**Hand-over after the customer visit: remote-control tracked toy robot**

A toy chain wants a talking robot figure on two tracks, with a handset, for children from three up. It's a cheap product, 100,000 sets a year.

What they asked for:
- Robot no more than 135 mm high, 115 wide and 100 long. Handset within 120 x 75 x 30 mm. The set weighs under 350 g with batteries.
- Drives both ways and turns on the spot, at 0.2 to 0.4 m/s, on hard floors and over the edge of a 2 mm play mat.
- Plays music, records and repeats speech. Eyes and chest light up.
- By hand, the head turns 40 degrees each way, the arms lift at least 60 degrees and the hands turn. Everything stays where it's put, with 10 g (a pencil, say) in each hand.
- Plays for 0.4 hours with everything on, which may draw 3 W. Recharges in under two hours from a household USB-C charger.
- The handset takes cells that any shop sells and lasts 50 hours on a set. It works across a 10 m room without being pointed.
- Children lean on it (100 N), pull a hand sideways (20 N), hold the drive still and push it along. It also falls off tables (850 mm).
- No hair or fingers drawn into the running gear.
- Two-colour look that can't rub off.
- EN 71 and IEC 62115. Battery covers need a tool, and their screws must stay with them.

Used indoors, in ordinary household dust.

The maker is a general toy factory with its own toolroom, plastics, presswork, sewing, printing and assembly. Nearby suppliers do castings, turned parts, rubber, wire goods, motors, electronics, batteries and packaging.

## Design

## What the play asks of it

I allow 185 g for the robot, or 1.8 N. A 12 mm radius tyre meets a 2 mm mat edge with a lever of √(12² − 10²) = 6.6 mm. Even with the whole weight on one wheel, that is 12 mN m. Abuse is the harder case: 100 N of leaning puts 50 N on each wheel, or off centre nearly all of it on one, and a blocked wheel must not break teeth.

## Tracks without belts

| Choice | Taken | Rejected, and why |
|---|---|---|
| Running gear | Rigid pods, each hiding one driven wheel | Belts need pulleys and tension, and leave a moving run for hair and fingers |
| Steering | One motor per side | One motor can't drive the sides independently |
| Motor position | Lengthwise in the pod | Across, can and shaft need 33 mm; the pod has under 24 inside |
| Right-angle stage | Crown wheel and spur gears | A worm locks when a child pushes the toy |
| Robot's battery | Lithium pouch, 8.5 g | Three AAA nickel cells weigh about 36 g |
| Handset cells | Two AA | AAA, about 1,100 mAh at 30 mA, gives 37 hours |
| Link | 2.4 GHz radio | Infrared has to be pointed |

The torso is 50.6 mm wide and each pod 26.7, which makes 104. The tyre runs in a slot 8.1 mm wide, with 0.7 to 0.8 mm at each side.

Acetal rollers at the front carry the nose and slide sideways in a turn. The rear ones stand 2.3 mm off the floor. With the front rollers on a 2 mm mat, the tail sinks 2 × 19.5 / 29.3 = 1.3 mm, so the tyres still bear. Rear rollers only 1.5 mm up would allow that too, but on the mat themselves they would lift the tyres by 0.5 × 29.3 / 48.8 = 0.3 mm. The front hoods clear 2.2 mm and the rear ones 2.8; at 1.1 mm, the front ones would strike the mat's edge. To climb it, a front roller needs a push of √(4² − 2²) / (4 − 2) = 1.7 times its load, which the tyres must find in grip.

## From 10,000 rpm to a walking pace

A 130-size motor gives about 0.5 mN m at 10,000 rpm. The train is 24/10 and three times 27/10, or 47.2 to 1.

- Speed: 10,000 / 47.2 = 212 rpm, or 0.27 m/s on a 24 mm tyre.
- Torque: 0.5 × 47.2 × 0.9⁴ = 15 mN m per wheel, against the 12 above.

A sprung clutch inside each wheel slips at about 30 mN m, both ways. The last mesh then sees 30 / 6.75 = 4.4 N. On a 2.2 mm face at module 0.5 and a form factor of 0.25, that is 16 MPa, which acetal carries: it yields at about 60.

The wheel is pressed on a 2 mm axle that turns in both pod shells. With 50 N between bearings 18.8 mm apart, the axle bends by 192 N mm, or 245 MPa. A plain cold-drawn pin, which yields at about 400 MPa, takes that but not twice as much.

## Hanging the pods on the torso

The torso splits into front and back, so that its seam can trap pods, arms and neck. A left-right split would run through the chest window.

Each pod has a T rail 36 mm long that wedges on the torso's wall, and a lug with two screws. Screws alone would carry the whole lever from wheel to wall, about 17 mm. The rail is hollow, and one of its pockets lets the motor's wires through.

## Joints that stay put

Bare plastic friction fades as the parts wear and creep. Neck, shoulders and wrists therefore each have a greased O-ring. The payload asks 0.098 N × 37 mm = 3.6 mN m of a shoulder, and the arm about 0.9 more. A 1 mm cord squeezed 20% should give about 20, still to be tested.

The neck stops at 45 degrees each way, which protects its wires. The claw turns on a round journal held by a washer-head screw. Left square, its corners would swing 9.6 mm from that axis, where the pod leaves 9.3 with the arm down. Rounded, they swing 8.3 there.

A 7 mm pencil would lie loose between the jaws, which stand 10 mm apart. A TPE lining narrows them to 6.4 mm and gives 0.3 mm on each side, or 12% of its 2.6 mm. That should press with about 1 N. At a friction of 0.3, 10 g needs 0.098 / (2 × 0.3) = 0.16 N.

## Pieces, materials and processes

At this volume every housing earns a mould. Walls are mostly 1.3 to 1.5 mm with 0.6 degrees of draft or more. Trim is a separate black piece, so no colour can rub off.

| Pieces | Material | Process and what it asks |
|---|---|---|
| Torso, head, pods, arms, cuffs, cell bay and door, remote body | ABS, green | Injection moulding; wells and bosses lie along the pull |
| Face plate, pupils, ears, band, neck, chest frame, side rings, strips, claws, gear covers, wheels, remote's pads, keys, slider, cap and cover | ABS, black | Injection moulding |
| Eye lenses, chest window | PS, milky | Injection moulding; spreads the light |
| Gears, clutches, rollers | Acetal | Injection moulding; gates kept off teeth and running faces |
| Tyres | TPE | Moulded, stretched 2% onto the rim |
| Claw linings | TPE | Moulded, slid in from the side and glued |
| Battery contacts | DC01 strip, nickel-plated | Stamped flat |
| Contact springs | Spring steel, nickel-plated | Coiled |
| Cell pad | Foam | Die-cut |
| Three boards | FR4 | Etched and soldered |

Bought: motors, 27 mm speaker, microphone, lithium cell, switches, sockets, AA cells, pins, O-rings and screws. One 2 x 6 tapping screw serves nearly everywhere.

## Power, sound and wires

The cell lies low in the torso behind a screwed door, under the main board. USB-C socket, charge lamp and switch face the back. The speaker sits under six slots in the head's top, and the microphone behind a slot below the chest.

Two wires run from each motor. A four-core lead with a slack loop passes through the neck for eyes and speaker. The arms have none.

## The handset

The two AA cells stand upright behind the board, about 0.5 mm from it. With keys, the handset measures 106 x 66 x 26 mm. Ramps bring the board forward behind the keys, so it needs no screws.

Both battery covers use a waisted screw. Its thread cuts once through a 1.85 mm hole and then can't fall out.

## Assembly and service

1. Build each pod as a closed gearbox: pins, gears, motor, cover, clutch, wheel, rollers, top strip, outer shell.
2. Build the head round its face plate and neck. Line the claws and build the arms.
3. Lay window, frame and microphone into the torso front, then slide in the cell bay with its board.
4. Slide in and screw on the pods. Lay in arms and head, plug in the leads and close the back.
5. Plug in the cell, which hangs outside while this is done, and fit its door.
6. Load the handset's keys, then its board; screw on the cap, add the cells and fit the cover.

Four screws open the torso again. The cell changes through its own door.

## Check against the brief

| Target | Verdict |
|---|---|
| Robot size | Met: 120 high, 104 wide, 87 long, against 135, 115 and 100 |
| Handset size | Met: 106 x 66 x 26 mm, against 120 x 75 x 30 |
| Set under 350 g | Met by estimate: 286 g |
| 0.2 to 0.4 m/s, both ways, turning | Met at 3.7 V: 0.27 m/s. Not shown at the cell's 4.2 and 3.0 V; to be worked out from the motor's curves |
| 2 mm mat | Hoods clear at least 2.2 mm and the rear rollers 2.3, and torque is enough, 15 mN m against 12; tyre grip to be tested, both ways across the edge |
| Music, speech, lights | Speaker and microphone provided; lamps not drawn yet, and the chest's still needs a supply; loudness to be tested |
| Head 40 degrees | Met with arms down: 45; a raised arm gets in the way until the shoulders move out |
| Arms 60 degrees | Missed with the head straight: about 40. With it turned away, one arm at a time reaches over 70. The shoulders must move out until arms and claws pass the straight head, all within 115 mm |
| Hands turn | Met: endless with the arm down and up to about 15 degrees; higher up, the head can get in the way, which the new shoulders must cure |
| Pose with 10 g | The linings squeeze a pencil by 7 − 6.4 = 0.6 mm, and a shoulder should hold 20 mN m against 3.6 + 0.9 = 4.5; grip and joints to be tested |
| 0.4 hours at 3 W | Missed: 3.7 V × 0.3 Ah / 3 W = 0.37 hours. The supply list's full currents add up to 3.8 W without a chest lamp, which would give 0.29. Such a draw is over the 3 W allowed: it must come down, or the buyer be asked for more. At 3.8 W the cell must give 1.04 A × 0.4 h = 0.42 Ah and a fifth more to allow for ageing, so at least 0.5 Ah when new, with a bigger bay and a charge current to match |
| Charge under two hours | About 1.5 expected at 0.3 A; to be tested |
| Handset 50 hours | Met by calculation: 2,500 mAh / 30 mA = 83 |
| 10 m range | To be tested |
| 100 N leaning | Axle holds a central load, at 245 MPa against 400. Missed off centre: 100 N on one wheel makes 490, so the axles must be hardened. Neck and mounts to be tested |
| 20 N on a hand | A 6 mm neck on the arm would see 34 MPa, with little in hand for ABS; at 7 mm it sees 34 × (6/7)³ = 21 MPa. The claw's 4.8 mm journal sees more, 20 N × 13.6 mm / 10.7 mm³ = 25 MPa, where ABS yields at about 40. A snapped arm can leave a sharp stump; to be tested |
| Wheels held or pushed | Clutch provided; its wear to be tested |
| 850 mm drop | To be tested |
| Hair and fingers | Fingers kept out by the gaps: 0.8 mm beside the tyre and 2.7 before and behind it, against EN 71-1's 5 mm rod. Fine hair passes them; to be tested, and the slot narrowed if it winds in |
| Colour | Met: coloured through |
| EN 71, IEC 62115 | Both covers need a screwdriver and keep their screws; the other clauses to be tested |
| Cheap | Not costed; parts, moulds and labour to be priced before release |

Three misses stay open until the changes below are made: the small cell costs two to seven minutes of play, the big head limits the arms, and the plain axles bend under an off-centre lean. The other trade-offs are mine. The claws' linings suit a pencil and little that is thicker. The front roller hoods, raised for the mat, keep only 0.9 mm of wall under their pins. The gearbox has no seal, so its life in household dust is to be tested, and without wheel sensors the robot may drift off a straight line.

The model that follows still lacks four changes. All hold up its release, and the first two alter moulds:

1. Move the shoulders out and redraw the arms to suit.
2. Bring the draw within 3 W or agree on more with the buyer, then choose the cell and lay out its bay.
3. Add the lamps for eyes and chest, and a supply for the chest's.
4. Specify hardened axles.

design.py (build123d, millimetres) builds the pieces and their assembly, and ends with product, the parts list, where each made piece names the folder of its shop programs. Its other words: bodies: what moves as one, the first standing still; joins: how the copies of a body hold; joints: a tree, each at 0 in the pose drawn; stops: copies that meet at the end of a range; couples: gears, screws, belts and cables; followers: pushed along until they touch; rolls: how it runs on the floor; cables: drawn only; order: each copy with the way it comes from, and how far; show: about six seconds of the product at work; along: threaded on before the wire is fixed; beside: lies by the product; yearly: how many are made in a year; spec: the ratings, loads, sizes and flows of such a product; drives: what moves each axis; tools: tool points with their payload. Part 1 of 3:

FILE: design.py
"""Remote-control toy robot on two track pods, with its remote. The robot faces -y; its left is +x."""

import math
from functools import cache

from build123d import *


WALL = 1.5
RIB = 1.1
DRAFT = 0.6
PLAY = 0.1
SCREW_D, SCREW_L, SCREW_HEAD = 2, 6, 3.8  # tapping screw 2 x 6
PILOT, CLEAR, BOSS, WELL, WELL_FLOOR = 1.6, 2.3, 4.1, 4.3, 1.3
LEAD_IN = 0.4
CAPTIVE_D, CAPTIVE_L, CAPTIVE_THREAD, CAPTIVE_NECK, CAPTIVE_HEAD = 2.3, 10, 4.4, 1.6, 4.4  # waisted screw of both battery covers
CAPTIVE_HOLE, CAPTIVE_WELL, CAPTIVE_BOSS, CAPTIVE_FLOOR = 1.85, 4.8, 4.8, 1.2  # the thread can't pass the hole in the cover's floor
BOARD_T = 1.2

# Track pods
POD_IN, POD_SEAM, POD_OUT = 25.3, 38.7, 52
POD_Y, POD_Z, POD_R, POD_SPAN, POD_EDGE = -0.7, 22, 18.7, 49.5, 5.7
POD_SCREWS = [(-31.5, 22.5), (30, 22.5)]
RING_R, RING_BORE, RING_SPAN, RING_SINK = 10.4, 5.9, 50, 2.3
RING_PEGS = [(POD_Y + s * 18, POD_Z - 8.4) for s in (1, -1)]
STRIP_W, STRIP_T, STRIP_END = 16.6, 1.1, 28.3
STRIP_TABS = [(POD_Y - POD_SPAN / 2, 50), (3, 0), (POD_Y + POD_SPAN / 2, -50)]  # y of the arc's centre and lean
HOOD_W, HOOD_R = 8.4, 7.5
CHANNEL_W, CHANNEL_DEPTH, CHANNEL_TOP, CHANNEL_GAP = 17.6, 0.6, 8.5, 15  # under each end of the pod; it stops CHANNEL_GAP short of the axle
ROLLERS = [(-26.3, 4, 9.7), (22.5, 6.3, 10.3)]  # y, height of the pin, height of the hood's centre
ROLLER_D, ROLLER_W = 8, 3.2
MOUNT_Y, MOUNT_Z, MOUNT_HOOKS, MOUNT_FLANGE, MOUNT_WALL = (-22, 14), (23, 33), (21, 36), 1.9, 1.8  # T rail of the pod
MOUNT_X, MOUNT_SCREWS_Z, MOUNT_LUG, MOUNT_EYE = 19.7, (28.8, 39.5), 2, 5  # its lug and two screws
MOTOR_WIRE = (-10.3, 28)

# Drive: 130 motor, crown stage and three spur stages, 47.2 to 1
MOTOR_X, MOTOR_FACE, MOTOR_Z = 37.7, -3, 31
MOTOR_D, MOTOR_FLATS, MOTOR_L, MOTOR_NOSE, MOTOR_TAIL, MOTOR_SHAFT = 20.1, 15.1, 25, 6.15, 10, 8  # 130 can
MODULE, SMALL, LARGE, CROWN, SHIFT, BACKLASH = 0.5, 10, 27, 24, 0.3, 0.08
GEAR_GAP = MODULE * (SMALL + LARGE) / 2 - 0.05  # under load the play in the bores parts the gears again, to a contact ratio of 1.1
GEAR_W, GEAR_STEP, GEAR_X = 2, 2.5, 28.1  # face width, step between levels, first level
GEAR_L = 2 * GEAR_STEP - 0.3
CROWN_TIP, CROWN_ROOT, CROWN_DISC = 2.1, 3.3, 1.2  # from the motor's axis; contact ratio 1.5 as drawn and 1.3 with all play taken up
PINION_L, PINION_END = 4, 0.8  # the shaft bottoms in the pinion's closed end
WEB_R, GATE_SINK, CROWN_HUB = (3.5, 5), 0.5, (3.2, 5.4)  # rings in which the gates of gears and wheel lie sunk
GATE_SLOT = 1.3  # across the output gear's end: its gates lie sunk in it, clear of the wheel's hub
PIN_D, PIN_L, SHORT_PIN_L, PIN_X, SHORT_PIN_X, AXLE_D, AXLE_L, AXLE_X, ROLLER_PIN_L = 1.5, 12, 10, 26.1, 26.7, 2, 22, 26.3, 8
PRESS, KNURL_PRESS = 0.015, 0.05  # grip of a plain pin, which strains the ABS by 1%, and of the motor's shaft in acetal
SEAT, RUN, PIN_END, END_PLAY = 0.05, 0.1, 0.2, 0.2  # a pin's play in a seat, in a gear and at its end; a gear's end play
COVER_X, COVER_COLLAR = 35.8, 1.5
CROWN_L = COVER_X - GEAR_X - 0.15
COVER_SCREWS = [(-12.5, 14), (22, 31.5)]
WHEEL_D, WHEEL_W, WHEEL_X, RIM_D, TREADS = 24, 6.6, 37.9, 20.6, 24
RIM_CROWN, TYRE_STRETCH = 0.15, 0.4  # fitted, the tyre is 24.3 across and stays 0.75 clear of the motor
CLUTCH_R, CLUTCH_NOSE, CLUTCH_W, CLUTCH_ARM, CLUTCH_FLATS = 7.9, 1.2, 2.8, (6, 7.5), 8
DRIVE_D, DRIVE_FLATS, HUB_D, HUB_X = 5.2, 4, 3.7, 29.3
AXLE = Vector(3, WHEEL_D / 2)
CROWN_AT = Vector(9.1, MOTOR_Z)
SECOND_AT = AXLE + Vector(GEAR_GAP, 0).rotate(Axis.Z, 20)
_between = CROWN_AT - SECOND_AT
FIRST_AT = SECOND_AT + _between / 2 + _between.normalized().rotate(Axis.Z, -90) * math.sqrt(GEAR_GAP**2 - _between.length**2 / 4)
RATIO = CROWN / SMALL * (LARGE / SMALL) ** 3

# Torso
TORSO_X, TORSO_LOW, TORSO_TOP, TORSO_FRONT, TORSO_BACK, TORSO_CHAMFER = 25.3, 15.5, 67.5, -31.8, 29.5, 4.5
CHEST_LEAN, CHEST_KNEE, CHEST_RISE, CHEST_W = 27, 39, 3.8, 38
FRAME_W, FRAME_LOW, FRAME_TOP, FRAME_BAR, FRAME_TOP_BAR = 27, 41.5, 65.3, 2, 1.3
WINDOW_R, WINDOW_BORDER, WINDOW_STEP = 2, 1.8, 0.3
FRAME_SEAT, WINDOW_FLANGE, WINDOW_LEDGE = 2.3, 0.9, 1.4
SLOT_Z, SLOT_L, SLOT_W, MIC_Z, MIC_D, MIC_L = 28.8, 9.5, 1.6, 30, 6, 2.7
DOOR_W, DOOR_TOP, DOOR_END, DOOR_SCREW_Y = 27, 25.4, 17, -24.4
TORSO_SCREWS_LOW, TORSO_SCREWS_HIGH, TORSO_JOINT = (18, 22), (17.5, 50), -17.5
PLUGS = {"left motor": (10.5, -3.5), "right motor": (-10.5, -3.5), "microphone": (7, -21), "head": (0, 0.5)}
USB_Y, POWER_Y, RC_SWITCH_H = 25.4, 25.4, 1.4
FOAM, FOAM_CORNER, FOAM_Y, FOAM_TOP = (16, 8, 3), 1.5, -5.5, 27.3  # squeezed 30% on the cell
BAY_W, BAY_Y, BAY_TOP, BAY_WALL, BAY_GUIDE_END = 22.4, 19.4, 26, 1.3, -8
CELL, CELL_ROOM = (20, 27, 8), 29  # 802025 pouch with its protection board folded on the end, and the length of its pocket
MAIN_W, MAIN_Y, MAIN_Z = 38, (-25, 27.8), 32
MAIN_SCREWS = [(5, -15), (0, 7)]
USB_X, POWER_X, POWER_TRAVEL, CELL_PLUG_Y = 9, -9, 2, 13.6
CELL_SOCKET, CELL_SOCKET_AHEAD, CELL_SOCKET_ROOM = (8, 4.5), 0.55, 0.6  # JST B3B-PH, whose middle lies ahead of its pins, and the room round it
CHARGE_LAMP, CHARGE_LAMP_D = (0, 26.2), 2.2  # between socket and switch, behind a hole in the back

# Neck and head
NECK_D, COLLAR_D, COLLAR_T, NECK_SCREW_Y, NECK_TURN = 16, 22, 2.4, 4.9, 45
LUG_R, LUG_HALF, LUG_T, LUG_RAMP = 10, 17, 2.2, (1.7, 0.6)
NECK_RING, NECK_GROOVE = (NECK_D, 1.5), 1  # greased O-ring under the collar, squeezed about 20%
HEAD_Z, HEAD_SPAN, HEAD_WALL = 90, 36, 1.3
HEAD_ROWS = [(-24.5, 18.9, 18.9, 18.9), (-16, 20.2, 20.1, 20), (-4, 19.3, 20, 19.6), (7, 17.6, 20.3, 18), (13.5, 15.2, 19.6, 14.8), (18.5, 11, 15.8, 9.5)]  # y, side, top, bottom
HEAD_FRONT, HEAD_BACK, HEAD_LEDGE, HEAD_SEAT, HEAD_JOINT = -23.6, 17, -16.7, -17.2, 9.5
HEAD_SCREWS = [(s * 20.5, y) for s in (1, -1) for y in (-6.5, 7.5)]
TROUGH_Z, TROUGH_W, TROUGH_FRONT = 17.6, 30, -8.5
VENTS_X, VENT_Y, VENT_L, VENT_W = (2.6, 6.3, 10), 4.8, 6.6, 1.5
SPEAKER_D, SPEAKER_T = 27, 5
NECK_SLOT = (10.5, 4.4)  # lets the head lead's plug through
FACE_R, FACE_RIM, FACE_PANEL, FACE_STEP, FACE_FLANGE = 18.05, -24.3, -22.8, 15.3, 18.7
EYE_X, EYE_D, PUPIL_D = 18.6, 22, 13.6
EYE_BOARD_Y, EYE_BOARD, EYE_SCREW_Z, EYE_PLUG_X = -15.2, (60, 19), 5.8, 5
EAR_D, EAR_IN, EAR_SHOULDER, EAR_OUT, EAR_PEG_X, EAR_LAND = 23.4, 26, 39.2, 42.4, 28.3, 12
BAND_X, BAND_TOP, BAND_R, BAND_W, BAND_T = 38, 30, 16, 7, 1.6

# Arms
SHOULDER_X, SHOULDER_Z, BALL_D, PEG_D, SHOULDER_BOSS = 33.5, 57.5, 15.4, 10.4, (12.6, 27.1)
ELBOW_Y, ELBOW_DROP, FOREARM_D, FOREARM_END, FOREARM_BORE = -14.5, 7.8, 13.2, -25.5, 10
CUFF_D, CUFF_L, CUFF_PLUG, WRIST_D = 12.2, 3.5, 4, 5
CLAW_L, CLAW_H, CLAW_W, CLAW_GAP, CLAW_HEEL, CLAW_BEVEL = 13.2, 16, 11, 10.2, 2.6, 1.1
CLAW_SCREW_L, CLAW_WASHER = 8, (7, 0.6)
CLAW_SWING = (13.8, 22.3)  # ends of the cone that rounds the claw, so that it turns clear of the pod
CLAW_GRIP, CLAW_LINING = 6.4, (7, 2)  # slot that squeezes a pencil; the lining's width and floor
SHOULDER_RING, SHOULDER_RING_X = (9, 1), 25.5  # greased O-ring, squeezed 20%: about 20 mN m against 4.5 of arm and payload
WRIST_RING, WRIST_GROOVE = (WRIST_D, 1.5), 1.15  # greased O-ring that pushes the claw against its screw's washer, squeezed 17%

# Remote
RC_SPAN, RC_R, RC_SEAM, RC_TOP, RC_EDGE = 82, 12, 19.5, 61, 9
CAP_T, CAP_SHOULDER, CAP_SHOULDER_X, CAP_GROOVES = 1.9, 4.6, 29, 6
PAD_X, PAD_Z, PAD_D, PAD_SWITCH = 31.3, 41, 23, 7.5
KEY_PITCH, KEY_Z, KEY_W, KEY_H, KEY_PROUD = 8.5, 31.4, 6, 10.5, 1.8
KEY_PLAY = 0.2  # between a key's flange and the front wall, so that the wall never holds a switch down
SLIDER_Z, SLIDER_SLOT, SLIDER_H, SLIDER_TRAVEL = 44, 15, 6.4, 3
LAMP_Z, LAMP_D = 54.5, 2
RC_WALL_Y, RC_BOARD_Y, RC_BOARD_W, RC_BOARD_Z, RC_WIRE = -10.25, -6.5, 94, (24, 59), (3.5, 57)
RC_RAMP, RC_SEAT, RC_RAILS_X, RC_FORKS_X = 3, 1, (9, 28, 43.5), (7, 28.5)  # the board goes in RC_RAMP behind the keys, and ramps bring it forward
RC_CELL_X, RC_CELL_Y, AA_D, AA_L = 17.4, 2.4, 14.3, 50.3  # IEC LR6 cells
RC_SCREW_X, RC_SCREW_Y, RC_COVER_SCREW_Y = 36, 3, 4.5
TACT_W, TACT_BODY, TACT_H, TACT_TRAVEL = 5.1, 1.2, 2.5, 0.25
CONTACT_HOLE, CONTACT_PEG_D, CONTACT_PEG_L, STAKE_D = 1.5, 1.4, 2.4, 2.4
CONTACT_T, CONTACT_W, CONTACT_START, CONTACT_PEGS, CONTACT_LOW, BRIDGE_BAR = 0.3, 8, 1, (4.6, 8.2), 5.6, 2.8
SPRING_D, SPRING_WIRE, SPRING_COILS, SPRING_FREE = 5, 0.4, 4, 8.5  # 1.9 N on the shortest cell and 2.8 N on the longest; it closes up without a set

NECK_POSE, ARM_POSES, RIGHT_CLAW_POSE = 20, (0, -32), -8
SHOULDER_DROP, SHOULDER_LIFT = 1, 73  # the arm comes down on the pod, and up to the head when that is turned away
REMOTE_AT, REMOTE_TURN = (-154.5, -26.5, 0), 86

CUT = Mode.SUBTRACT
SIDES = (1, -1)


# Sketches and features

def lean(length, angle=DRAFT):
    return abs(length) * math.tan(math.radians(angle))


def outline(*corners):
    """A polygon; a third number rounds that corner."""
    if sum(a[0] * b[1] - a[1] * b[0] for a, b in zip(corners, corners[1:] + corners[:1])) < 0:
        corners = corners[::-1]
    with BuildSketch() as sketch:
        with BuildLine():
            Polyline(*[c[:2] for c in corners], close=True)
        make_face()
        for u, v, *radius in corners:
            if radius:
                fillet(sketch.vertices().sort_by_distance((u, v, 0))[0], radius[0])
    return sketch.sketch


def rect(u0, v0, u1, v1, radius=None):
    return outline(*[(u, v, radius) if radius else (u, v) for u, v in ((u0, v0), (u1, v0), (u1, v1), (u0, v1))])


def disc(d, at=(0, 0)):
    with BuildSketch() as sketch:
        with Locations(tuple(at)[:2]):
            Circle(d / 2)
    return sketch.sketch


def slot(length, width, at=(0, 0), turn=0):
    with BuildSketch() as sketch:
        with Locations(at):
            SlotOverall(length, width, rotation=turn)
    return sketch.sketch


def level(axis, height):
    """The sketch plane across an axis: (y, z) for x, (x, z) for y, (x, y) for z."""
    return {"x": Plane.YZ.offset(height), "y": Plane.XZ.offset(-height), "z": Plane.XY.offset(height)}[axis]


def prism(sketch, axis, start, end, taper=0.0):
    """The sketch drawn out from start to end; a taper narrows it on the way."""
    plane = level(axis, start)
    with BuildPart() as body:
        extrude((plane * sketch).face(), abs(end - start), dir=plane.z_dir, taper=taper)
    return body.part if (end > start) == (axis != "y") else body.part.mirror(plane)


def drafted(corners, axis, length, taper=1):
    """A polygon drawn out to both sides of its mid-plane, where the mould parts."""
    points = [Vector(*c[:2]) for c in corners]
    turn = math.copysign(90, sum(a.cross(b).Z for a, b in zip(points, points[1:] + points[:1])))
    inward = [(b - a).normalized().rotate(Axis.Z, turn) for a, b in zip(points, points[1:] + points[:1])]
    moved = [p + (m + n) * (lean(length / 2, taper) / (1 + m.dot(n))) for p, m, n in zip(points, inward[-1:] + inward, inward)]
    end = outline(*[(p.X, p.Y, *c[2:]) for p, c in zip(moved, corners)])
    with BuildPart() as body:
        loft([level(axis, -length / 2) * end, level(axis, 0) * outline(*corners), level(axis, length / 2) * end], ruled=True)
    return body.part


def cone(axis, at, start, d_start, end, d_end=None):
    way = Vector(*[(end - start) * (axis == a) for a in "xyz"])
    plane = Plane(level(axis, start).from_local_coords(tuple(at)[:2]), z_dir=way)
    if d_end is None:
        return Solid.make_cylinder(d_start / 2, way.length, plane)
    return Solid.make_cone(d_start / 2, d_end / 2, way.length, plane)


def post(axis, at, d, tip, root):
    """A boss or core pin of diameter d at its tip, drafted toward its root."""
    return cone(axis, at, tip, d, root, d + 2 * lean(root - tip))


def block(x0, x1, y0, y1, z0, z1):
    return Solid.make_box(abs(x1 - x0), abs(y1 - y0), abs(z1 - z0), Plane((min(x0, x1), min(y0, y1), min(z0, z1))))


def turned(profile, plane=Plane.XY):
    """A profile (radius, height) revolved about the plane's normal."""
    with BuildPart() as body:
        revolve((Plane.XZ * profile).face(), Axis.Z)
    return plane * body.part


def oblong(profile, span, plane=Plane.XY):
    """A profile (radius, height) run round two half circles that lie span apart."""
    face = (Plane.YZ.offset(-span / 2) * profile).face()
    with BuildPart() as body:
        extrude(face, span, dir=(1, 0, 0))
        revolve(face, Axis((-span / 2, 0, 0), (0, 0, 1)), 180)
        add(body.part.rotate(Axis.Z, 180))
    return plane * body.part


def pilot_hole(axis, at, mouth, bottom):
    """The cored hole for a tapping screw."""
    return cone(axis, at, mouth, PILOT, bottom, PILOT - 2 * lean(bottom - mouth))


def lead_in(axis, at, d, mouth, inward, size=LEAD_IN):
    """The chamfer at the mouth of a bore that runs inward (1 or -1) along the axis."""
    return cone(axis, at, mouth, d + 2 * size, mouth + inward * size, d)


def bore(axis, at, d, mouth, bottom, size=LEAD_IN):
    return cone(axis, at, mouth, d, bottom) + lead_in(axis, at, d, mouth, math.copysign(1, bottom - mouth), size)


def screw_well(axis, at, joint, outside):
    """The room for a screw's head and driver, its clearance hole, and the socket that takes the mating boss."""
    way = math.copysign(1, outside - joint)
    return [post(axis, at, WELL, joint + way * WELL_FLOOR, outside), cone(axis, at, joint - way, CLEAR, joint + 2 * way), bore(axis, at, BOSS + 0.25, joint - way, joint)]


def captive_well(at, joint, outside):
    """In a battery cover: the room for the head, and the hole through which the thread is run once."""
    return [post("z", at, CAPTIVE_WELL, joint - CAPTIVE_FLOOR, outside), cone("z", at, outside, CAPTIVE_HOLE, joint)]


def captive_pilot(at, joint):
    """In the boss: the room in which the undone thread lies, and the pilot hole."""
    start, end = joint + CAPTIVE_THREAD, joint - CAPTIVE_FLOOR + CAPTIVE_L + 0.6
    return post("z", at, CAPTIVE_D + 0.3, start - LEAD_IN, joint) + cone("z", at, start - LEAD_IN, CAPTIVE_D + 0.3, start, CAPTIVE_HOLE) + cone("z", at, start, CAPTIVE_HOLE, end, CAPTIVE_HOLE - 2 * lean(end - start))


def well_tower(axis, at, joint, outside):
    return post(axis, at, WELL + 2 * RIB, joint - math.copysign(1, outside - joint), outside)


def other_hand(part):
    with BuildPart() as mirrored:
        add(part.mirror(Plane.YZ))
    return mirrored.part


def gear_outline(teeth):
    """Involute teeth, one centred on +x; pinions are shifted out, wheels in."""
    shift, addendum = (SHIFT, 0.8) if teeth == SMALL else (-SHIFT, 1)
    pitch, angle = MODULE * teeth / 2, math.radians(20)
    base, tip, root = pitch * math.cos(angle), pitch + MODULE * (addendum + shift), pitch - MODULE * (1.35 - shift)
    involute = lambda a: math.tan(a) - a
    half = lambda r: (MODULE * (math.pi / 2 + 2 * shift * math.tan(angle)) - BACKLASH) / (2 * pitch) + involute(angle) - involute(math.acos(min(base / r, 1)))
    with BuildSketch() as sketch:
        with BuildLine():
            for k in range(teeth):
                at = lambda r, side, k=k: Vector(r, 0).rotate(Axis.Z, 360 * k / teeth + side * math.degrees(half(r)))
                for side in SIDES:
                    Line(at(root, side), at(base, side))
                    ThreePointArc(at(base, side), at((base + tip) / 2, side), at(tip, side))
                Line(at(tip, -1), at(tip, 1))
                Line(at(root, 1), at(root, -1, k + 1))
        make_face()
    return sketch.sketch


# Track pods

POD_PLANE = Plane((0, POD_Y, POD_Z), (0, 1, 0), (1, 0, 0))
RING_FLOOR = POD_OUT - RING_SINK
GEAR_PINS = [(CROWN_AT, PIN_X, PIN_L), (FIRST_AT, PIN_X, PIN_L), (SECOND_AT, SHORT_PIN_X, SHORT_PIN_L)]
MOUNT_HOOK = TORSO_X - WALL


@cache
def pod_skin(inset=0.0):
    r = POD_R - inset
    flank = r - lean(POD_SEAM - POD_IN)
    with BuildPart() as skin:
        add(oblong(outline((0, POD_IN + inset), (flank, POD_IN + inset, POD_EDGE - inset), (r, POD_SEAM), (flank, POD_OUT - inset, POD_EDGE - inset), (0, POD_OUT - inset)), POD_SPAN, POD_PLANE))
        add(prism(slot(RING_SPAN + 2 * (RING_R + PLAY + inset), 2 * (RING_R + PLAY + inset), (POD_Y, POD_Z)), "x", POD_OUT, RING_FLOOR - inset, DRAFT), mode=CUT)
    return skin.part


def strip_tab_place(y, tilt):
    return Pos(POD_SEAM, y, POD_Z) * Rot(tilt, 0, 0)


def pod_notches(way):
    """Openings in the rim of the shell on that side of the seam: wheel slot, roller pockets and the strip's tab slots."""
    slot_end = WHEEL_X - 0.7 if way < 0 else WHEEL_X + WHEEL_W + 0.8
    pocket = POD_SEAM + way * (ROLLER_W / 2 + 0.2)
    notches = [prism(rect(AXLE.X - 11, -2, AXLE.X + 11, 6), "x", POD_SEAM - way, slot_end, DRAFT)]
    for y, z, _ in ROLLERS:
        notches.append(prism(slot(2 * ROLLER_D, ROLLER_D + 0.8, (y, z + 0.4 - ROLLER_D / 2), 90), "x", POD_SEAM - way, pocket))
        notches.append(bore("x", (y, z), PIN_D + (SEAT if way > 0 else -PRESS), pocket, POD_SEAM + way * (HOOD_W / 2 + 0.05), 0.3))
    notches += [strip_tab_place(*tab) * block(-1.4, 1.4, -2.35, 2.35, POD_R - 2.5, POD_R + 2) for tab in STRIP_TABS]
    return notches


def under_ends(half_width, inset=0.0):
    """What the channel under both ends takes from the pod's skin at that inset."""
    zones = [block(POD_SEAM - half_width, POD_SEAM + half_width, AXLE.X + s * (CHANNEL_GAP - inset), s * 50, -20, CHANNEL_TOP + 1.6 * inset) for s in SIDES]
    return [zone - pod_drum(POD_R - CHANNEL_DEPTH - inset) for zone in zones]


def pod_drum(radius):
    """The pod's outline at that radius, with its draft and without its rounded edges."""
    return oblong(outline((0, POD_SEAM - 15), (radius - lean(15), POD_SEAM - 15), (radius, POD_SEAM), (radius - lean(15), POD_SEAM + 15), (0, POD_SEAM + 15)), POD_SPAN, POD_PLANE)


def pod_mount():
    """A T rail that wedges on the torso's wall in the seam, with a lug that is screwed to the front shell. Rail and wall bear about 450 N at the wheel."""
    (y0, y1), (z0, z1), (low, high) = MOUNT_Y, MOUNT_Z, MOUNT_HOOKS
    end, r = MOUNT_HOOK - MOUNT_FLANGE, MOUNT_EYE / 2
    first, last = MOUNT_SCREWS_Z
    plan = outline((0, y0), (MOUNT_HOOK - lean(y0) - LEAD_IN, y0), (MOUNT_HOOK - lean(y0 + 1), y0 + 1), (MOUNT_HOOK, 0), (MOUNT_HOOK - lean(y1 - 1), y1 - 1), (MOUNT_HOOK - lean(y1) - LEAD_IN, y1), (0, y1))
    edge = MAIN_W / 2 + 0.4
    lug = outline((MOUNT_X - r, first - r, r - 0.5), (MOUNT_HOOK, first - r), (MOUNT_HOOK, last + r), (MOUNT_X - r, last + r, r - 0.5), (MOUNT_X - r, last - r, 1), (edge, last - r), (edge, first + r), (MOUNT_X - r, first + r, 1))
    with BuildPart() as mount:
        add([block(end, MOUNT_HOOK, y0, y1, low, high), prism(lug, "y", y0, y0 + MOUNT_LUG + 1) & prism(rect(y0 - 1, 0, y0 + MOUNT_LUG + 0.02, 50), "x", MOUNT_HOOK, 10, DRAFT)])
        add(prism(plan, "z", 0, 50), mode=Mode.INTERSECT)
        add(prism(outline((y0, z0 + 0.3), (y0 + 1, z0), (0, z0 - lean(y1) / 2), (y1 - 1, z0), (y1, z0 + 0.3), (y1, z1 - 0.3), (y1 - 1, z1), (0, z1 + lean(y1) / 2), (y0 + 1, z1), (y0, z1 - 0.3)), "x", end, POD_IN + 0.5))
        add(prism(rect(y0, 0, y1, 50), "x", POD_IN + 0.5, 10, DRAFT), mode=Mode.INTERSECT)
        add([cone("y", (MOUNT_X, z), y0, CLEAR, y0 + MOUNT_LUG + 1) for z in MOUNT_SCREWS_Z], mode=CUT)
    return mount.part


def mount_pockets():
    """Five pockets core the rail; the second goes through the wall, for the motor's lead and its plug."""
    y, z = MOTOR_WIRE
    pitch, long, high = 6.7, 5.5, MOUNT_Z[1] - MOUNT_Z[0] - 2 * MOUNT_WALL
    return [prism(rect(y + k * pitch - long / 2, z - high / 2, y + k * pitch + long / 2, z + high / 2, 0.8), "x", MOUNT_HOOK - MOUNT_FLANGE, POD_IN + (k == 0) * (WALL + 0.5), DRAFT) for k in range(-1, 4)]


def motor_section(play=0.0):
    with BuildSketch() as sketch:
        Circle(MOTOR_D / 2 + play)
        Rectangle(2 * MOTOR_D, MOTOR_FLATS + 2 * play, mode=Mode.INTERSECT)
    return sketch.sketch


def pod_shell(way):
    """What both shells of the left pod share: wall, roller hoods, motor cradle. way: -1 inner, 1 outer."""
    far = POD_SEAM + way * 15
    tail, low = MOTOR_FACE - MOTOR_L, MOTOR_Z - MOTOR_FLATS / 2 - 1.7
    with BuildPart() as cradle:
        for y, z in ((-23, low), (-14.5, low), (tail - 0.3 - RIB / 2, MOTOR_Z - 4.5), (MOTOR_FACE + 0.3 + RIB / 2, MOTOR_Z - 5)):
            tip = POD_SEAM if way > 0 else MOTOR_X
            add(prism(rect(y - RIB / 2 - 0.1, z, y + RIB / 2 + 0.1, POD_Z + POD_R), "x", far, tip, DRAFT) & pod_skin(WALL / 2))
        seat = motor_section(0.02)  # the shells close on the can
        add(prism(Pos(MOTOR_X, MOTOR_Z) * seat, "y", tail - 0.02, MOTOR_FACE + 0.02), mode=CUT)
        add(cone("y", (MOTOR_X, MOTOR_Z), MOTOR_FACE - 1, MOTOR_NOSE + SEAT, MOTOR_FACE + 3), mode=CUT)
        add(cone("y", (MOTOR_X, MOTOR_Z), tail + 1, MOTOR_TAIL + 0.4, tail - 3), mode=CUT)
    with BuildPart() as shell:
        add(pod_skin() & block(POD_SEAM, far, -60, 60, -5, 50))
        add(under_ends(CHANNEL_W / 2), mode=CUT)
        for y, _, z in ROLLERS:
            add(cone("x", (y, z), POD_SEAM, 2 * HOOD_R, POD_SEAM + way * HOOD_W / 2, 2 * HOOD_R - 0.3))
        add(pod_skin(WALL) - under_ends(15, WALL), mode=CUT)
        add(cradle.part)
        for y, z, _ in ROLLERS:  # seats of the roller's pin
            add(post("x", (y, z + 0.3), 3.4, POD_SEAM, far) & pod_skin(WALL - 0.2))
        add(pod_notches(way), mode=CUT)
    return shell.part


@cache
def make_left_pod_inner():
    floor, pilot = POD_IN + 1, GEAR_X + GEAR_W
    with BuildPart() as shell:
        add(pod_shell(-1))
        for at in POD_SCREWS:
            add(well_tower("x", at, POD_SEAM - 1, floor))
            add(screw_well("x", at, POD_SEAM - 1, POD_IN - 1), mode=CUT)
        for (at, start, _), top in zip(GEAR_PINS, (GEAR_X, GEAR_X, GEAR_X + GEAR_STEP)):  # the gears bear on these posts
            add(post("x", at, 3.6, top, floor))
            add(bore("x", at, PIN_D - PRESS, top, start, 0.3), mode=CUT)
        # The axle's bearing, whose collar holds the output gear until the axle is in, and room for that gear's teeth
        add(post("x", AXLE, HUB_D + 2.2, pilot, floor))
        add([cone("x", AXLE, pilot, HUB_D + 0.9, HUB_X, HUB_D + 0.3), bore("x", AXLE, AXLE_D + RUN, HUB_X, AXLE_X - PIN_END, 0.3)], mode=CUT)
        add(post("x", AXLE, MODULE * LARGE + 1.6, GEAR_X + 2 * GEAR_STEP - 0.4, POD_SEAM), mode=CUT)
        for at in COVER_SCREWS:  # they also place the gear cover
            add(post("x", at, BOSS, COVER_X, floor) & pod_skin(WALL / 2))
            add(pilot_hole("x", at, COVER_X, POD_IN + WALL + 0.5), mode=CUT)
        add(pod_mount())
        add(mount_pockets(), mode=CUT)
    return shell.part


@cache
def make_left_pod_outer():
    with BuildPart() as shell:
        add(pod_shell(1))
        for at in POD_SCREWS:
            add(post("x", at, BOSS, POD_SEAM - 1, RING_FLOOR - 1))
            add(pilot_hole("x", at, POD_SEAM - 1, RING_FLOOR - WALL), mode=CUT)
        seat = WHEEL_X + WHEEL_W + 0.2 + END_PLAY
        add(post("x", AXLE, 4.4, seat, RING_FLOOR - 0.5))
        add(bore("x", AXLE, AXLE_D + RUN, seat, AXLE_X + AXLE_L + PIN_END, 0.5), mode=CUT)
        add([cone("x", at, RING_FLOOR + 1, 2.3, RING_FLOOR - WALL - 0.1) for at in RING_PEGS], mode=CUT)
    return shell.part


def make_right_pod_inner():
    return other_hand(make_left_pod_inner())


def make_right_pod_outer():
    return other_hand(make_left_pod_outer())


def make_side_ring():
    """About the middle of the recess's floor; the face looks along +x."""
    with BuildPart() as ring:
        add(oblong(outline((RING_BORE, 0), (RING_R, 0), (RING_R, RING_SINK + 0.2, 0.5), (RING_BORE + 2, RING_SINK + 0.2, 1.5), (RING_BORE, 0.7)), RING_SPAN, Plane.YZ))
        add([cone("x", (y - POD_Y, z - POD_Z), 0, 2, -WALL + PLAY, 1.9) for y, z in RING_PEGS])
    return ring.part


def make_top_strip():
    r, half, thin = POD_R + PLAY / 2, STRIP_W / 2, lean(STRIP_W / 2)
    with BuildPart() as strip:
        add(oblong(outline((r, POD_SEAM), (r + thin, POD_SEAM - half), (r + STRIP_T + thin, POD_SEAM - half, 0.5), (r + STRIP_T - thin, POD_SEAM + half, 0.5), (r + thin, POD_SEAM + half)), POD_SPAN, POD_PLANE))
        left, right = POD_SEAM - half - 0.01, POD_SEAM + half + 0.01
        add(prism(outline((POD_SEAM, STRIP_END), (right, STRIP_END + 0.2, 2.5), (right, 50), (left, 50), (left, STRIP_END + 0.2, 2.5)), "y", -60, 60), mode=Mode.INTERSECT)
        under = POD_R - WALL - 0.2
        for tab in STRIP_TABS:  # T tabs that the seam traps
            add(strip_tab_place(*tab) * block(-1.2, 1.2, -2, 2, under, POD_R + 0.5))
            add(strip_tab_place(*tab) * block(-2.6, 2.6, -2, 2, under - RIB, under))
    return strip.part


@cache
def make_left_gear_cover():
    with BuildPart() as cover:
        add(prism(outline((-16, 9, 2), (-8, 6, 2), (12, 6, 2), (17.5, 13, 2), (25.5, 28, 2), (25.5, 35.5, 2), (6.6, 35.5, 1.5), (6.6, 22.8, 1.5), (-2, 22.8, 2), (-16, 18, 2)), "x", COVER_X, COVER_X + WALL))
        for (at, start, length), face in zip(GEAR_PINS, (COVER_X, GEAR_X + GEAR_L + END_PLAY, GEAR_X + GEAR_STEP + GEAR_L + END_PLAY)):
            bottom = start + length + PIN_END
            add(post("x", at, 3.4, face, COVER_X + WALL / 2))
            add(post("x", at, 3.4, bottom + 0.6, COVER_X + WALL))
            add(bore("x", at, PIN_D + SEAT, face, bottom, 0.3), mode=CUT)
        add(cone("x", AXLE, COVER_X, DRIVE_D + 2.6, GEAR_X + 2 * GEAR_STEP + GEAR_W + 0.2 + END_PLAY))
        for at in COVER_SCREWS:  # collars that fit the shell's bosses
            add(cone("x", at, COVER_X - COVER_COLLAR, BOSS + 2.2, COVER_X))
            add([bore("x", at, BOSS + 0.15, COVER_X - COVER_COLLAR, COVER_X), cone("x", at, COVER_X, CLEAR, COVER_X + WALL)], mode=CUT)
        add(cone("x", AXLE, COVER_X - 1, DRIVE_D + 0.7, COVER_X + WALL), mode=CUT)
    return cover.part


def make_right_gear_cover():
    return other_hand(make_left_gear_cover())


def make_pinion():
    with BuildPart() as pinion:
        extrude(gear_outline(SMALL), PINION_L)
        add(cone("z", (0, 0), PINION_L, 3.9, PINION_L + PINION_END, 3.4))
        add(bore("z", (0, 0), AXLE_D - KNURL_PRESS, 0, PINION_L, 0.3), mode=CUT)
    return pinion.part


def gear_web(face, inward, sink=GATE_SINK):
    inner, outer = WEB_R
    return turned(outline((inner, face), (outer, face), (outer - 0.1, face + inward * sink), (inner + 0.1, face + inward * sink)))


def running_bore(d, start, end):
    return [bore("z", (0, 0), d + RUN, start, end, 0.3), lead_in("z", (0, 0), d + RUN, end, -1, 0.3)]


def make_crown_wheel():
    root, tip = MOTOR_X - GEAR_X - CROWN_ROOT, MOTOR_X - GEAR_X - CROWN_TIP
    pitch = MODULE * CROWN / 2
    with BuildPart() as wheel:
        extrude(gear_outline(SMALL), root - CROWN_DISC)
        add(cone("z", (0, 0), root - CROWN_DISC, 2 * pitch + 2.3, root))
        add([cone("z", (0, 0), root, d, top) for d, top in zip(CROWN_HUB, (CROWN_L, CROWN_L - GATE_SINK))])
        tooth = Solid.make_loft([(level("x", r) * outline((-foot, root), (foot, root), (land, tip), (-land, tip))).wire() for r, foot, land in ((pitch - 0.2, 0.45, 0.19), (pitch + 0.9, 0.77, 0.08))], ruled=True)
        with PolarLocations(0, CROWN):
            add(tooth)
        add(running_bore(PIN_D, 0, CROWN_L), mode=CUT)
    return wheel.part


def make_compound_gear():
    with BuildPart() as gear:
        extrude(gear_outline(LARGE), GEAR_W)
        extrude(gear_outline(SMALL), GEAR_L)
        add([gear_web(0, 1), *running_bore(PIN_D, 0, GEAR_L)], mode=CUT)
    return gear.part


def drive_section(play=0.0):
    with BuildSketch() as sketch:
        Circle(DRIVE_D / 2 + play)
        Rectangle(2 * DRIVE_D, DRIVE_FLATS + 2 * play, mode=Mode.INTERSECT)
    return sketch.sketch


def make_output_gear():
    start = GEAR_X + 2 * GEAR_STEP
    shoulder = WHEEL_X - start
    end = shoulder + CLUTCH_W + PLAY
    with BuildPart() as gear:
        extrude(gear_outline(LARGE), GEAR_W + 0.2)
        add(cone("z", (0, 0), 0, HUB_D, HUB_X - start, HUB_D - 0.1))
        add(cone("z", (0, 0), 0, DRIVE_D + 0.3, shoulder, DRIVE_D + 0.2))
        add([prism(drive_section(), "z", shoulder, end - 0.6), prism(drive_section(), "z", end - 0.6, end, 26)])
        add(running_bore(AXLE_D, HUB_X - start, end), mode=CUT)
        add(prism(rect(-DRIVE_D, -GATE_SLOT / 2, DRIVE_D, GATE_SLOT / 2), "z", end, end - GATE_SINK, 5), mode=CUT)
    return gear.part


def make_clutch():
    """Two sprung arms, one leading and one trailing, whose noses ride 0.6 over the flats of the wheel's octagon at about 30 mN m."""
    inner, outer = CLUTCH_ARM
    with BuildPart() as clutch:
        with BuildSketch():
            add((disc(2 * outer) - disc(2 * inner)) & rect(-outer, 0, outer, outer))
            add([disc(8), rect(-1, 3, 1, inner + 0.5)])
            add([slot(CLUTCH_R + CLUTCH_NOSE - inner + 0.2, 2 * CLUTCH_NOSE, (s * (CLUTCH_R + CLUTCH_NOSE + inner - 0.2) / 2, 0)) for s in SIDES])
            add(drive_section(0.05), mode=CUT)
        extrude(amount=CLUTCH_W)
    return clutch.part


def clutch_bore(grow=0.0):
    with BuildSketch() as octagon:
        RegularPolygon(CLUTCH_R * math.cos(math.pi / CLUTCH_FLATS) + CLUTCH_NOSE + 0.04 + grow, CLUTCH_FLATS, major_radius=False)
        fillet(octagon.vertices(), CLUTCH_NOSE)
    return prism(octagon.sketch, "z", 0, WHEEL_W - 1.3 + grow, DRAFT)


def make_wheel():
    """Pressed on its axle, which turns in both shells of the pod."""
    r, nose = RIM_D / 2, CLUTCH_R + CLUTCH_NOSE
    with BuildPart() as wheel:
        add(turned(outline((0, 0), (r - RIM_CROWN, 0), (r, WHEEL_W / 2), (r - RIM_CROWN, WHEEL_W, 0.4), (0, WHEEL_W))))
        add([clutch_bore(), cone("z", (0, 0), 0, 2 * nose + 0.3, 0.9, 2 * nose - 1.3)], mode=CUT)  # the cone leads the clutch's noses in
        add(post("z", (0, 0), 4.6, CLUTCH_W + 0.2, WHEEL_W + 0.2))
        add([bore("z", (0, 0), AXLE_D - PRESS, WHEEL_W + 0.2, 0, 0.3), gear_web(WHEEL_W, -1, 0.3)], mode=CUT)
    return wheel.part


def make_tyre():  # stretched 2% onto the crowned rim
    r = (RIM_D - TYRE_STRETCH) / 2
    with BuildPart() as tyre:
        add(turned(outline((r - RIM_CROWN, 0), (WHEEL_D / 2 - 0.06, 0, 0.5), (WHEEL_D / 2, WHEEL_W / 2), (WHEEL_D / 2 - 0.06, WHEEL_W, 0.5), (r - RIM_CROWN, WHEEL_W), (r, WHEEL_W / 2))))
        with PolarLocations(WHEEL_D / 2, TREADS, 180 / TREADS):
            for s in SIDES:
                add(cone("z", (0, 0), WHEEL_W / 2 + s * (WHEEL_W / 2 + 0.2), 1.2, WHEEL_W / 2 + s * 0.4, 1.1), mode=CUT)
    return tyre.part


def make_roller():
    half = ROLLER_W / 2
    with BuildPart() as roller:
        add(turned(outline((0, -half), (1.8, -half), (2, -half + 0.4), (ROLLER_D / 2 - 0.05, -half + 0.4, 0.6), (ROLLER_D / 2, 0), (ROLLER_D / 2 - 0.05, half - 0.4, 0.6), (2, half - 0.4), (1.8, half), (0, half))))
        add(running_bore(PIN_D + RUN, -half, half), mode=CUT)
    return roller.part


# Torso

CHEST = Plane((0, TORSO_FRONT, CHEST_KNEE), (1, 0, 0), Vector(0, -1, 0).rotate(Axis.X, -CHEST_LEAN))
LOW_SCREWS, HIGH_SCREWS = ([(s * x, z) for s in SIDES] for x, z in (TORSO_SCREWS_LOW, TORSO_SCREWS_HIGH))
BAY_FLOOR = TORSO_LOW + WALL + 0.2
BAY_ROOF = BAY_TOP + BAY_WALL
DOOR_SEAT = TORSO_LOW + 2.4  # sinks the screw's head
DOOR_JOINT = DOOR_SEAT + CAPTIVE_FLOOR
MOUNT_SCREWS = [(s * MOUNT_X, z) for s in SIDES for z in MOUNT_SCREWS_Z]


def chest_slab(back, front):
    """All that lies between two planes parallel to the chest's face."""
    return CHEST.offset(CHEST_RISE) * block(-30, 30, -20, 45, back, front)


def torso_plan(half_width):
    return outline((half_width, 0), (half_width - lean(45), 45), (-half_width + lean(45), 45), (-half_width, 0), (-half_width + lean(45), -45), (half_width - lean(45), -45))


def raised_chest(inset):
    edge = inset * 0.8
    with BuildPart() as chest:
        extrude(CHEST.offset(-4 - inset) * rect(-CHEST_W / 2 - 2.7 + edge, -6.5 + edge, CHEST_W / 2 + 2.7 - edge, 42, 7.6 - edge), CHEST_RISE + 4, taper=35)
        fillet(chest.faces().sort_by(Axis(CHEST.origin, CHEST.z_dir))[-1].edges(), 2 - inset)
        add(prism(torso_plan(CHEST_W / 2 + 1 - edge), "z", 0, 90), mode=Mode.INTERSECT)
        top = TORSO_TOP - inset - 0.15
        add(prism(outline((0, top), (-45, top - lean(45)), (-45, 80), (0, 80)), "x", -30, 30), mode=CUT)
    return chest.part


@cache
def torso_skin(way, inset=0.0):
    """The front (-1) or back (1) half, carried on across the seam."""
    low, top = (lambda y: (y, TORSO_LOW + y * way * lean(1))), (lambda y: (y, TORSO_TOP - y * way * lean(1)))
    if way < 0:
        end = [(*low(-27), 6), (TORSO_FRONT, 24, 8), (TORSO_FRONT, CHEST_KNEE, 8), (*top(TORSO_FRONT + lean(TORSO_TOP - CHEST_KNEE, CHEST_LEAN)), 5.5)]
    else:
        end = [(*low(23), 6), (TORSO_BACK, 24, 8), (TORSO_BACK, 41, 8), (*top(13), 5.5)]
    with BuildSketch() as side:
        add(outline(*end, (*top(-way * 30), 6), (*low(-way * 30), 6)))
        if inset:
            offset(amount=-inset)
    with BuildPart() as skin:
        extrude(Plane.YZ * side.sketch, TORSO_X + 0.05 - inset, both=True)
        chamfer(skin.edges().group_by(Axis.X)[0] + skin.edges().group_by(Axis.X)[-1], TORSO_CHAMFER - 0.6 * inset)
        fillet([e for e in skin.edges() if e.bounding_box().size.X < 0.01 and 1 < abs(e.center().X) < TORSO_X - inset - 1], 3.5 - inset)
        add(prism(torso_plan(TORSO_X - inset), "z", 0, 80), mode=Mode.INTERSECT)
        if way < 0:
            add(raised_chest(inset))
    return skin.part


def torso_half(way, inset=0.0):
    return torso_skin(way, inset) & block(-40, 40, 0, way * 50, 0, 80)


def frame_outline(grow=0.0):
    half, low, top = FRAME_W / 2 + grow, FRAME_LOW - grow, FRAME_TOP + grow
    return outline((-half, low, 3.4 + grow), (half, low, 3.4 + grow), (half, top, 0.8), (-half, top, 0.8))


def window_outline(grow=0.0):
    half = FRAME_W / 2 - FRAME_BAR + grow
    return rect(-half, FRAME_LOW + FRAME_BAR - grow, half, FRAME_TOP - FRAME_TOP_BAR + grow, max(WINDOW_R + grow, 1))


def in_chest(sketch, back, front):
    """An outline, as seen from the front, between two planes parallel to the chest's face."""
    return prism(sketch, "y", -40, -12) & chest_slab(back, front)


def drafted_in_chest(shape, grow, back, front, taper):
    """The same with draft: a taper narrows the outline toward the front."""
    section = lambda depth, size: in_chest(shape(size), depth - 1, depth).faces().sort_by(Axis(CHEST.origin, CHEST.z_dir))[-1]
    with BuildPart() as body:
        loft([section(back, grow), section(front, grow - math.copysign(lean(front - back, taper), taper))], ruled=True)
    return body.part


def window_flanges(play=0.0):  # under the frame's side bars
    half = FRAME_W / 2 - FRAME_BAR + WINDOW_FLANGE + play
    return in_chest(rect(-half, FRAME_LOW + 5 - play, half, FRAME_TOP - 4 + play), -FRAME_SEAT, -FRAME_SEAT + 1 + play / 2)


def door_opening(way, gap=0.0):
    """The opening for the cell door in the front (-1) or back (1) half."""
    half, top = DOOR_W / 2 + lean(TORSO_FRONT) - gap, (DOOR_TOP + lean(TORSO_FRONT) if way < 0 else BAY_FLOOR + 3) - gap
    return prism(outline((-half, 10), (half, 10), (half, top, 2), (-half, top, 2)), "y", 0, TORSO_FRONT - 2 if way < 0 else DOOR_END - gap, DRAFT)


def torso_notches(way):
    """Seats in the seam for neck, arms and pods, and the door's opening."""
    (y0, y1), (z0, z1) = MOUNT_Y, MOUNT_Z
    r = PEG_D / 2 + PLAY
    flare = outline((0, SHOULDER_Z - r - 0.5), (way * 2.2, SHOULDER_Z - r + 0.5), (way * 2.2, SHOULDER_Z + r - 0.5), (0, SHOULDER_Z + r + 0.5))
    notches = [cone("z", (0, 0), TORSO_TOP - 4, NECK_D + 2 * PLAY, TORSO_TOP + 3), door_opening(way)]
    for s in SIDES:
        notches.append(cone("x", (0, SHOULDER_Z), s * (TORSO_X - 4), 2 * r, s * (SHOULDER_X - 3)))
        notches.append(cone("x", (0, SHOULDER_Z), s * (TORSO_X - 4), PEG_D + 1.8, s * (TORSO_X - WALL - 0.08)))
        notches.append(prism(flare, "x", s * (TORSO_X - 2), s * (SHOULDER_RING_X + 0.8)))  # keeps the friction ring from being pinched in the seam
        notches.append(prism(rect(s * (TORSO_X - 4), z0 - 0.2, s * (TORSO_X + 3), z1 + 0.2), "y", 0, y0 - 0.05 if way < 0 else y1 + 0.05, DRAFT))
    return notches


def torso_shell(way):
    d, end = SHOULDER_BOSS
    with BuildPart() as shell:
        add(torso_skin(way))
        add(cone("x", (0, SHOULDER_Z), -end, d, end) & prism(torso_plan(end - 0.01), "z", 0, 80))
        add(block(-40, 40, 0, way * 50, 0, 80), mode=Mode.INTERSECT)
        add(torso_skin(way, WALL), mode=CUT)
        add(torso_notches(way), mode=CUT)
    return shell.part


def microphone_slot():
    return prism(slot(SLOT_L, SLOT_W, (0, SLOT_Z)), "y", TORSO_FRONT - 1, TORSO_FRONT + WALL) + prism(slot(SLOT_L + 0.8, SLOT_W + 0.8, (0, SLOT_Z)), "y", TORSO_FRONT - 0.1, TORSO_FRONT + 0.3, 45)


def frame_recess():
    return drafted_in_chest(frame_outline, PLAY / 2, -FRAME_SEAT, 1, -1)

@cache
def make_torso_front():
    inside, room = TORSO_FRONT + WALL, torso_skin(-1, WALL / 2)
    rib = lambda x0, z0, x1, z1, tip: prism(rect(x0, z0, x1, z1), "y", TORSO_FRONT, tip, DRAFT) & room
    (x, z), guide = TORSO_SCREWS_LOW, BAY_ROOF - lean(TORSO_FRONT + BAY_Y)
    with BuildPart() as shell:
        add(torso_shell(-1))
        for s in SIDES:
            add(rib(s * (x - 0.6), TORSO_LOW, s * (x + 0.6), z, TORSO_JOINT - 2.6))  # stops the cell bay
            add(rib(s * (BAY_W / 2 - 1), guide, s * (MOUNT_X - 3), guide + 1.6, BAY_GUIDE_END))  # the bay slides in under this shelf
            add(rib(s * (MOUNT_X - 4), guide, s * TORSO_X, guide + 1.6, MOUNT_Y[0] - 0.5))
            add(rib(s * MOUNT_X, MOUNT_SCREWS_Z[1] - 0.6, s * TORSO_X, MOUNT_SCREWS_Z[1] + 0.6, MOUNT_Y[0] - 0.5))
        for places, tip, depth in ((LOW_SCREWS, TORSO_JOINT, 8.5), (HIGH_SCREWS, TORSO_JOINT, 6.2), (MOUNT_SCREWS, MOUNT_Y[0], 7)):
            for at in places:
                add(post("y", at, BOSS, tip, -36) & room)
                add(pilot_hole("y", at, tip, tip - depth), mode=CUT)
        # Window and frame lie on a ledge, which takes a push on the chest
        add(in_chest(frame_outline(1.4), -FRAME_SEAT - WINDOW_LEDGE, -0.5) & room)
        add([frame_recess(), in_chest(window_outline(-1.3), -FRAME_SEAT - 3, 0)], mode=CUT)
        add(cone("y", (0, MIC_Z), inside - 0.5, MIC_D + 2.3, inside + 2.5))  # microphone seat
        add([bore("y", (0, MIC_Z), MIC_D + 2 * PLAY, inside + 2.5, inside, 0.3), microphone_slot()], mode=CUT)
    return shell.part


@cache
def make_torso_back():
    board = MAIN_Z + BOARD_T
    near, far = (Vector(r, 0).rotate(Axis.Z, NECK_TURN + LUG_HALF) for r in (NECK_D / 2 + 0.3, LUG_R + 0.4))
    low, flank = TORSO_TOP - WALL - LUG_T - 0.6, [(near.X, near.Y), (far.X, far.Y), (far.X + 0.1, 17)]
    with BuildPart() as stop:  # a box that both lugs of the neck meet
        add(prism(outline(*flank, *[(-x, y) for x, y in reversed(flank)]) - disc(NECK_D + 0.5), "z", low, TORSO_TOP))
        add(prism(rect(-8, low, 8, TORSO_TOP), "y", 17, 5, DRAFT), mode=Mode.INTERSECT)
        add(prism(rect(1.6 - near.X, low + 1.3, near.X - 1.6, TORSO_TOP + 2), "y", 5, 17, DRAFT), mode=CUT)
    with BuildPart() as shell:
        add(torso_shell(1))
        for at in LOW_SCREWS + HIGH_SCREWS:
            add(well_tower("y", at, TORSO_JOINT, 32) & torso_skin(1, WALL / 2))
            add(screw_well("y", at, TORSO_JOINT, 32), mode=CUT)
        add(stop.part & torso_skin(1, WALL / 2))
        add(prism(slot(9.4, 3.7, (USB_X, board + 1.6)), "y", TORSO_BACK - 3, TORSO_BACK + 1), mode=CUT)  # USB-C
        add(prism(slot(12.8, 7, (USB_X, board + 1.6)), "y", TORSO_BACK - 0.4, TORSO_BACK + 1), mode=CUT)
        add(prism(rect(POWER_X - 2.4, board + 0.8, POWER_X + 2.4, board + 3.6, 0.5), "y", TORSO_BACK - 3, TORSO_BACK + 1), mode=CUT)
        add([prism(mouth, "y", TORSO_BACK - WALL - 0.1, TORSO_BACK - WALL + LEAD_IN, 45) for mouth in (slot(10.4, 4.7, (USB_X, board + 1.6)), rect(POWER_X - 2.9, board + 0.3, POWER_X + 2.9, board + 4.1, 1))], mode=CUT)
        add(cone("y", (CHARGE_LAMP[0], board + 0.8), TORSO_BACK - 3, CHARGE_LAMP_D, TORSO_BACK + 1), mode=CUT)
    return shell.part


def make_chest_frame():
    with BuildPart() as frame:
        add(drafted_in_chest(frame_outline, 0, -FRAME_SEAT, 0.2, 1))
        add([drafted_in_chest(window_outline, -PLAY / 2, -FRAME_SEAT - 1, 1, -1), window_flanges(PLAY)], mode=CUT)
    return frame.part


def make_chest_window():
    with BuildPart() as window:
        add([in_chest(window_outline(-PLAY), -FRAME_SEAT, -0.2 - WINDOW_STEP), in_chest(window_outline(-WINDOW_BORDER), -FRAME_SEAT, -0.2), window_flanges()])
    return window.part


def foam_pocket(grow=0.0):
    half_x, half_y = FOAM[0] / 2 + 0.3 + grow, FOAM[1] / 2 + 0.3 + grow
    return prism(rect(-half_x, FOAM_Y - half_y, half_x, FOAM_Y + half_y, 1 + grow), "z", BAY_TOP - 0.5, FOAM_TOP + grow, DRAFT)


def door_tongue_room():
    return block(-5.3, 5.3, BAY_Y - 1, BAY_Y + 2, BAY_FLOOR, BAY_FLOOR + 2.2)


def make_cell_bay():
    half, stop, at = BAY_W / 2, -BAY_Y + CELL_ROOM, (0, DOOR_SCREW_Y)
    x, z = TORSO_SCREWS_LOW
    notch_x, notch_y = (size / 2 + CELL_SOCKET_ROOM for size in CELL_SOCKET)
    with BuildPart() as bay:
        add(prism(rect(-half - BAY_WALL, -BAY_Y - BAY_WALL, half + BAY_WALL, BAY_Y + BAY_WALL, 2), "z", BAY_FLOOR, BAY_ROOF, DRAFT))
        chamfer(bay.edges().group_by(Axis.Z)[-1], LEAD_IN)
        add(prism(rect(-DOOR_W / 2 - 1.3, -BAY_Y, DOOR_W / 2 + 1.3, BAY_Y, 1), "z", BAY_FLOOR, BAY_FLOOR + 1))
        for s in SIDES:  # forks that lie under the torso's screw bosses
            for y, d in ((TORSO_JOINT - 1.8, BOSS + 0.3), (12, WELL + 2 * RIB + 0.9)):
                add(prism(rect(s * half, y - 0.7, s * (x + 1), y + 0.7), "z", BAY_FLOOR, z - 1, DRAFT))
                add(cone("y", (s * x, z), y - 1, d, y + 1), mode=CUT)
        add(post("z", at, CAPTIVE_BOSS, DOOR_SEAT + CAPTIVE_L + 1.6, DOOR_JOINT))
        add(prism(rect(-0.7, DOOR_SCREW_Y, 0.7, -BAY_Y), "z", DOOR_JOINT, BAY_ROOF - LEAD_IN, DRAFT))
        add(captive_pilot(at, DOOR_JOINT), mode=CUT)
        add(foam_pocket(BAY_WALL))
        add([prism(rect(-half, -BAY_Y, half, BAY_Y, 0.8), "z", BAY_FLOOR, BAY_TOP, DRAFT), foam_pocket()], mode=CUT)
        for s in SIDES:
            add(prism(rect(s * (half + 0.5), stop, s * 8, stop + 1.2), "z", BAY_TOP + 0.5, BAY_FLOOR + 2, DRAFT))
        for place in MAIN_SCREWS:
            add(post("z", place, BOSS, MAIN_Z, BAY_TOP + 0.5))
            add(pilot_hole("z", place, MAIN_Z, BAY_TOP + 0.6), mode=CUT)
        add(prism(rect(1 - half, stop + 1.3, half - 1, BAY_Y - 1, 1), "z", BAY_TOP - 1, BAY_ROOF + 1), mode=CUT)  # leaves the cell's plug free for two fingers
        add(prism(rect(-notch_x, CELL_PLUG_Y - CELL_SOCKET_AHEAD - notch_y, notch_x, CELL_PLUG_Y, 0.5), "z", BAY_TOP - 1, BAY_ROOF + 1), mode=CUT)  # clears its socket
        add(door_tongue_room(), mode=CUT)
    return bay.part


def make_cell_door():
    with BuildPart() as door:
        add([(door_opening(way, 0.15) & torso_skin(way)) - torso_skin(way, WALL) for way in SIDES])
        add(block(-5, 5, DOOR_END - 2.2, DOOR_END - 0.15, TORSO_LOW + 1, BAY_FLOOR + 0.2))  # tongue
        add(block(-5, 5, DOOR_END - 2.2, DOOR_END + 2.6, BAY_FLOOR + 0.1, BAY_FLOOR + 1.3))
        add(cone("z", (0, DOOR_SCREW_Y), TORSO_LOW, CAPTIVE_WELL + 2, DOOR_JOINT) & torso_skin(-1, WALL / 2))
        add(captive_well((0, DOOR_SCREW_Y), DOOR_JOINT, TORSO_LOW - 1), mode=CUT)
    return door.part


def make_main_board():
    with BuildPart() as board:
        with BuildSketch():
            add(rect(-MAIN_W / 2, MAIN_Y[0], MAIN_W / 2, MAIN_Y[1], 2))
            with Locations(MAIN_SCREWS):
                Circle(1.1, mode=CUT)
        extrude(amount=BOARD_T)
    return board.part


# Neck and head, about the middle of the head

NECK_TOP = TORSO_TOP + PLAY + COLLAR_T - HEAD_Z
NECK_HOOK = TORSO_TOP - WALL - 0.15 - HEAD_Z
NECK_END = NECK_HOOK - LUG_T
NECK_SCREWS = [(0, s * NECK_SCREW_Y) for s in SIDES]
FACE_PLANE = Plane((0, 0, 0), (1, 0, 0), (0, 1, 0))
EYE_SCREWS = [(0, s * EYE_SCREW_Z) for s in SIDES]


def neck_lugs(start, end, taper=0.0):
    """The two sectors in which the lugs and their windows lie."""
    edge = Vector(2 * LUG_R, 0).rotate(Axis.Z, LUG_HALF)
    sector = (disc(2 * LUG_R) - disc(NECK_D - 1)) & outline((0, 0), (edge.X, -edge.Y), (edge.X, edge.Y))
    return [prism(Rot(0, 0, turn) * sector, "z", start, end, taper) for turn in (0, 180)]


def make_neck():
    (long, drop), half = LUG_RAMP, LUG_R * math.sin(math.radians(LUG_HALF)) + 0.1
    ramps = outline((-half, NECK_END), (half, NECK_END), (half, NECK_HOOK - drop), (half - long, NECK_HOOK), (long - half, NECK_HOOK), (-half, NECK_HOOK - drop))
    with BuildPart() as neck:
        add(cone("z", (0, 0), NECK_TOP - COLLAR_T, COLLAR_D, NECK_TOP))
        add(cone("z", (0, 0), NECK_TOP - COLLAR_T, 2 * LUG_R - 0.2, NECK_TOP - COLLAR_T + NECK_GROOVE), mode=CUT)
        add(neck_lugs(NECK_HOOK, NECK_TOP, -DRAFT), mode=CUT)
        add([lug & prism(ramps, "x", -2 * LUG_R, 2 * LUG_R) for lug in neck_lugs(NECK_END, NECK_HOOK)])  # the ramps draw the collar down on its ring as the torso closes
        add([cone("z", (0, 0), NECK_END, NECK_D - 0.1, NECK_HOOK, NECK_D), cone("z", (0, 0), NECK_HOOK, NECK_D, NECK_TOP)])
        add(post("z", (0, 0), NECK_D - 3.6, NECK_END, NECK_TOP), mode=CUT)
        for at in NECK_SCREWS:
            add(post("z", at, BOSS, NECK_TOP + 1, NECK_END))
            add(pilot_hole("z", at, NECK_TOP + 1, NECK_END), mode=CUT)
    return neck.part
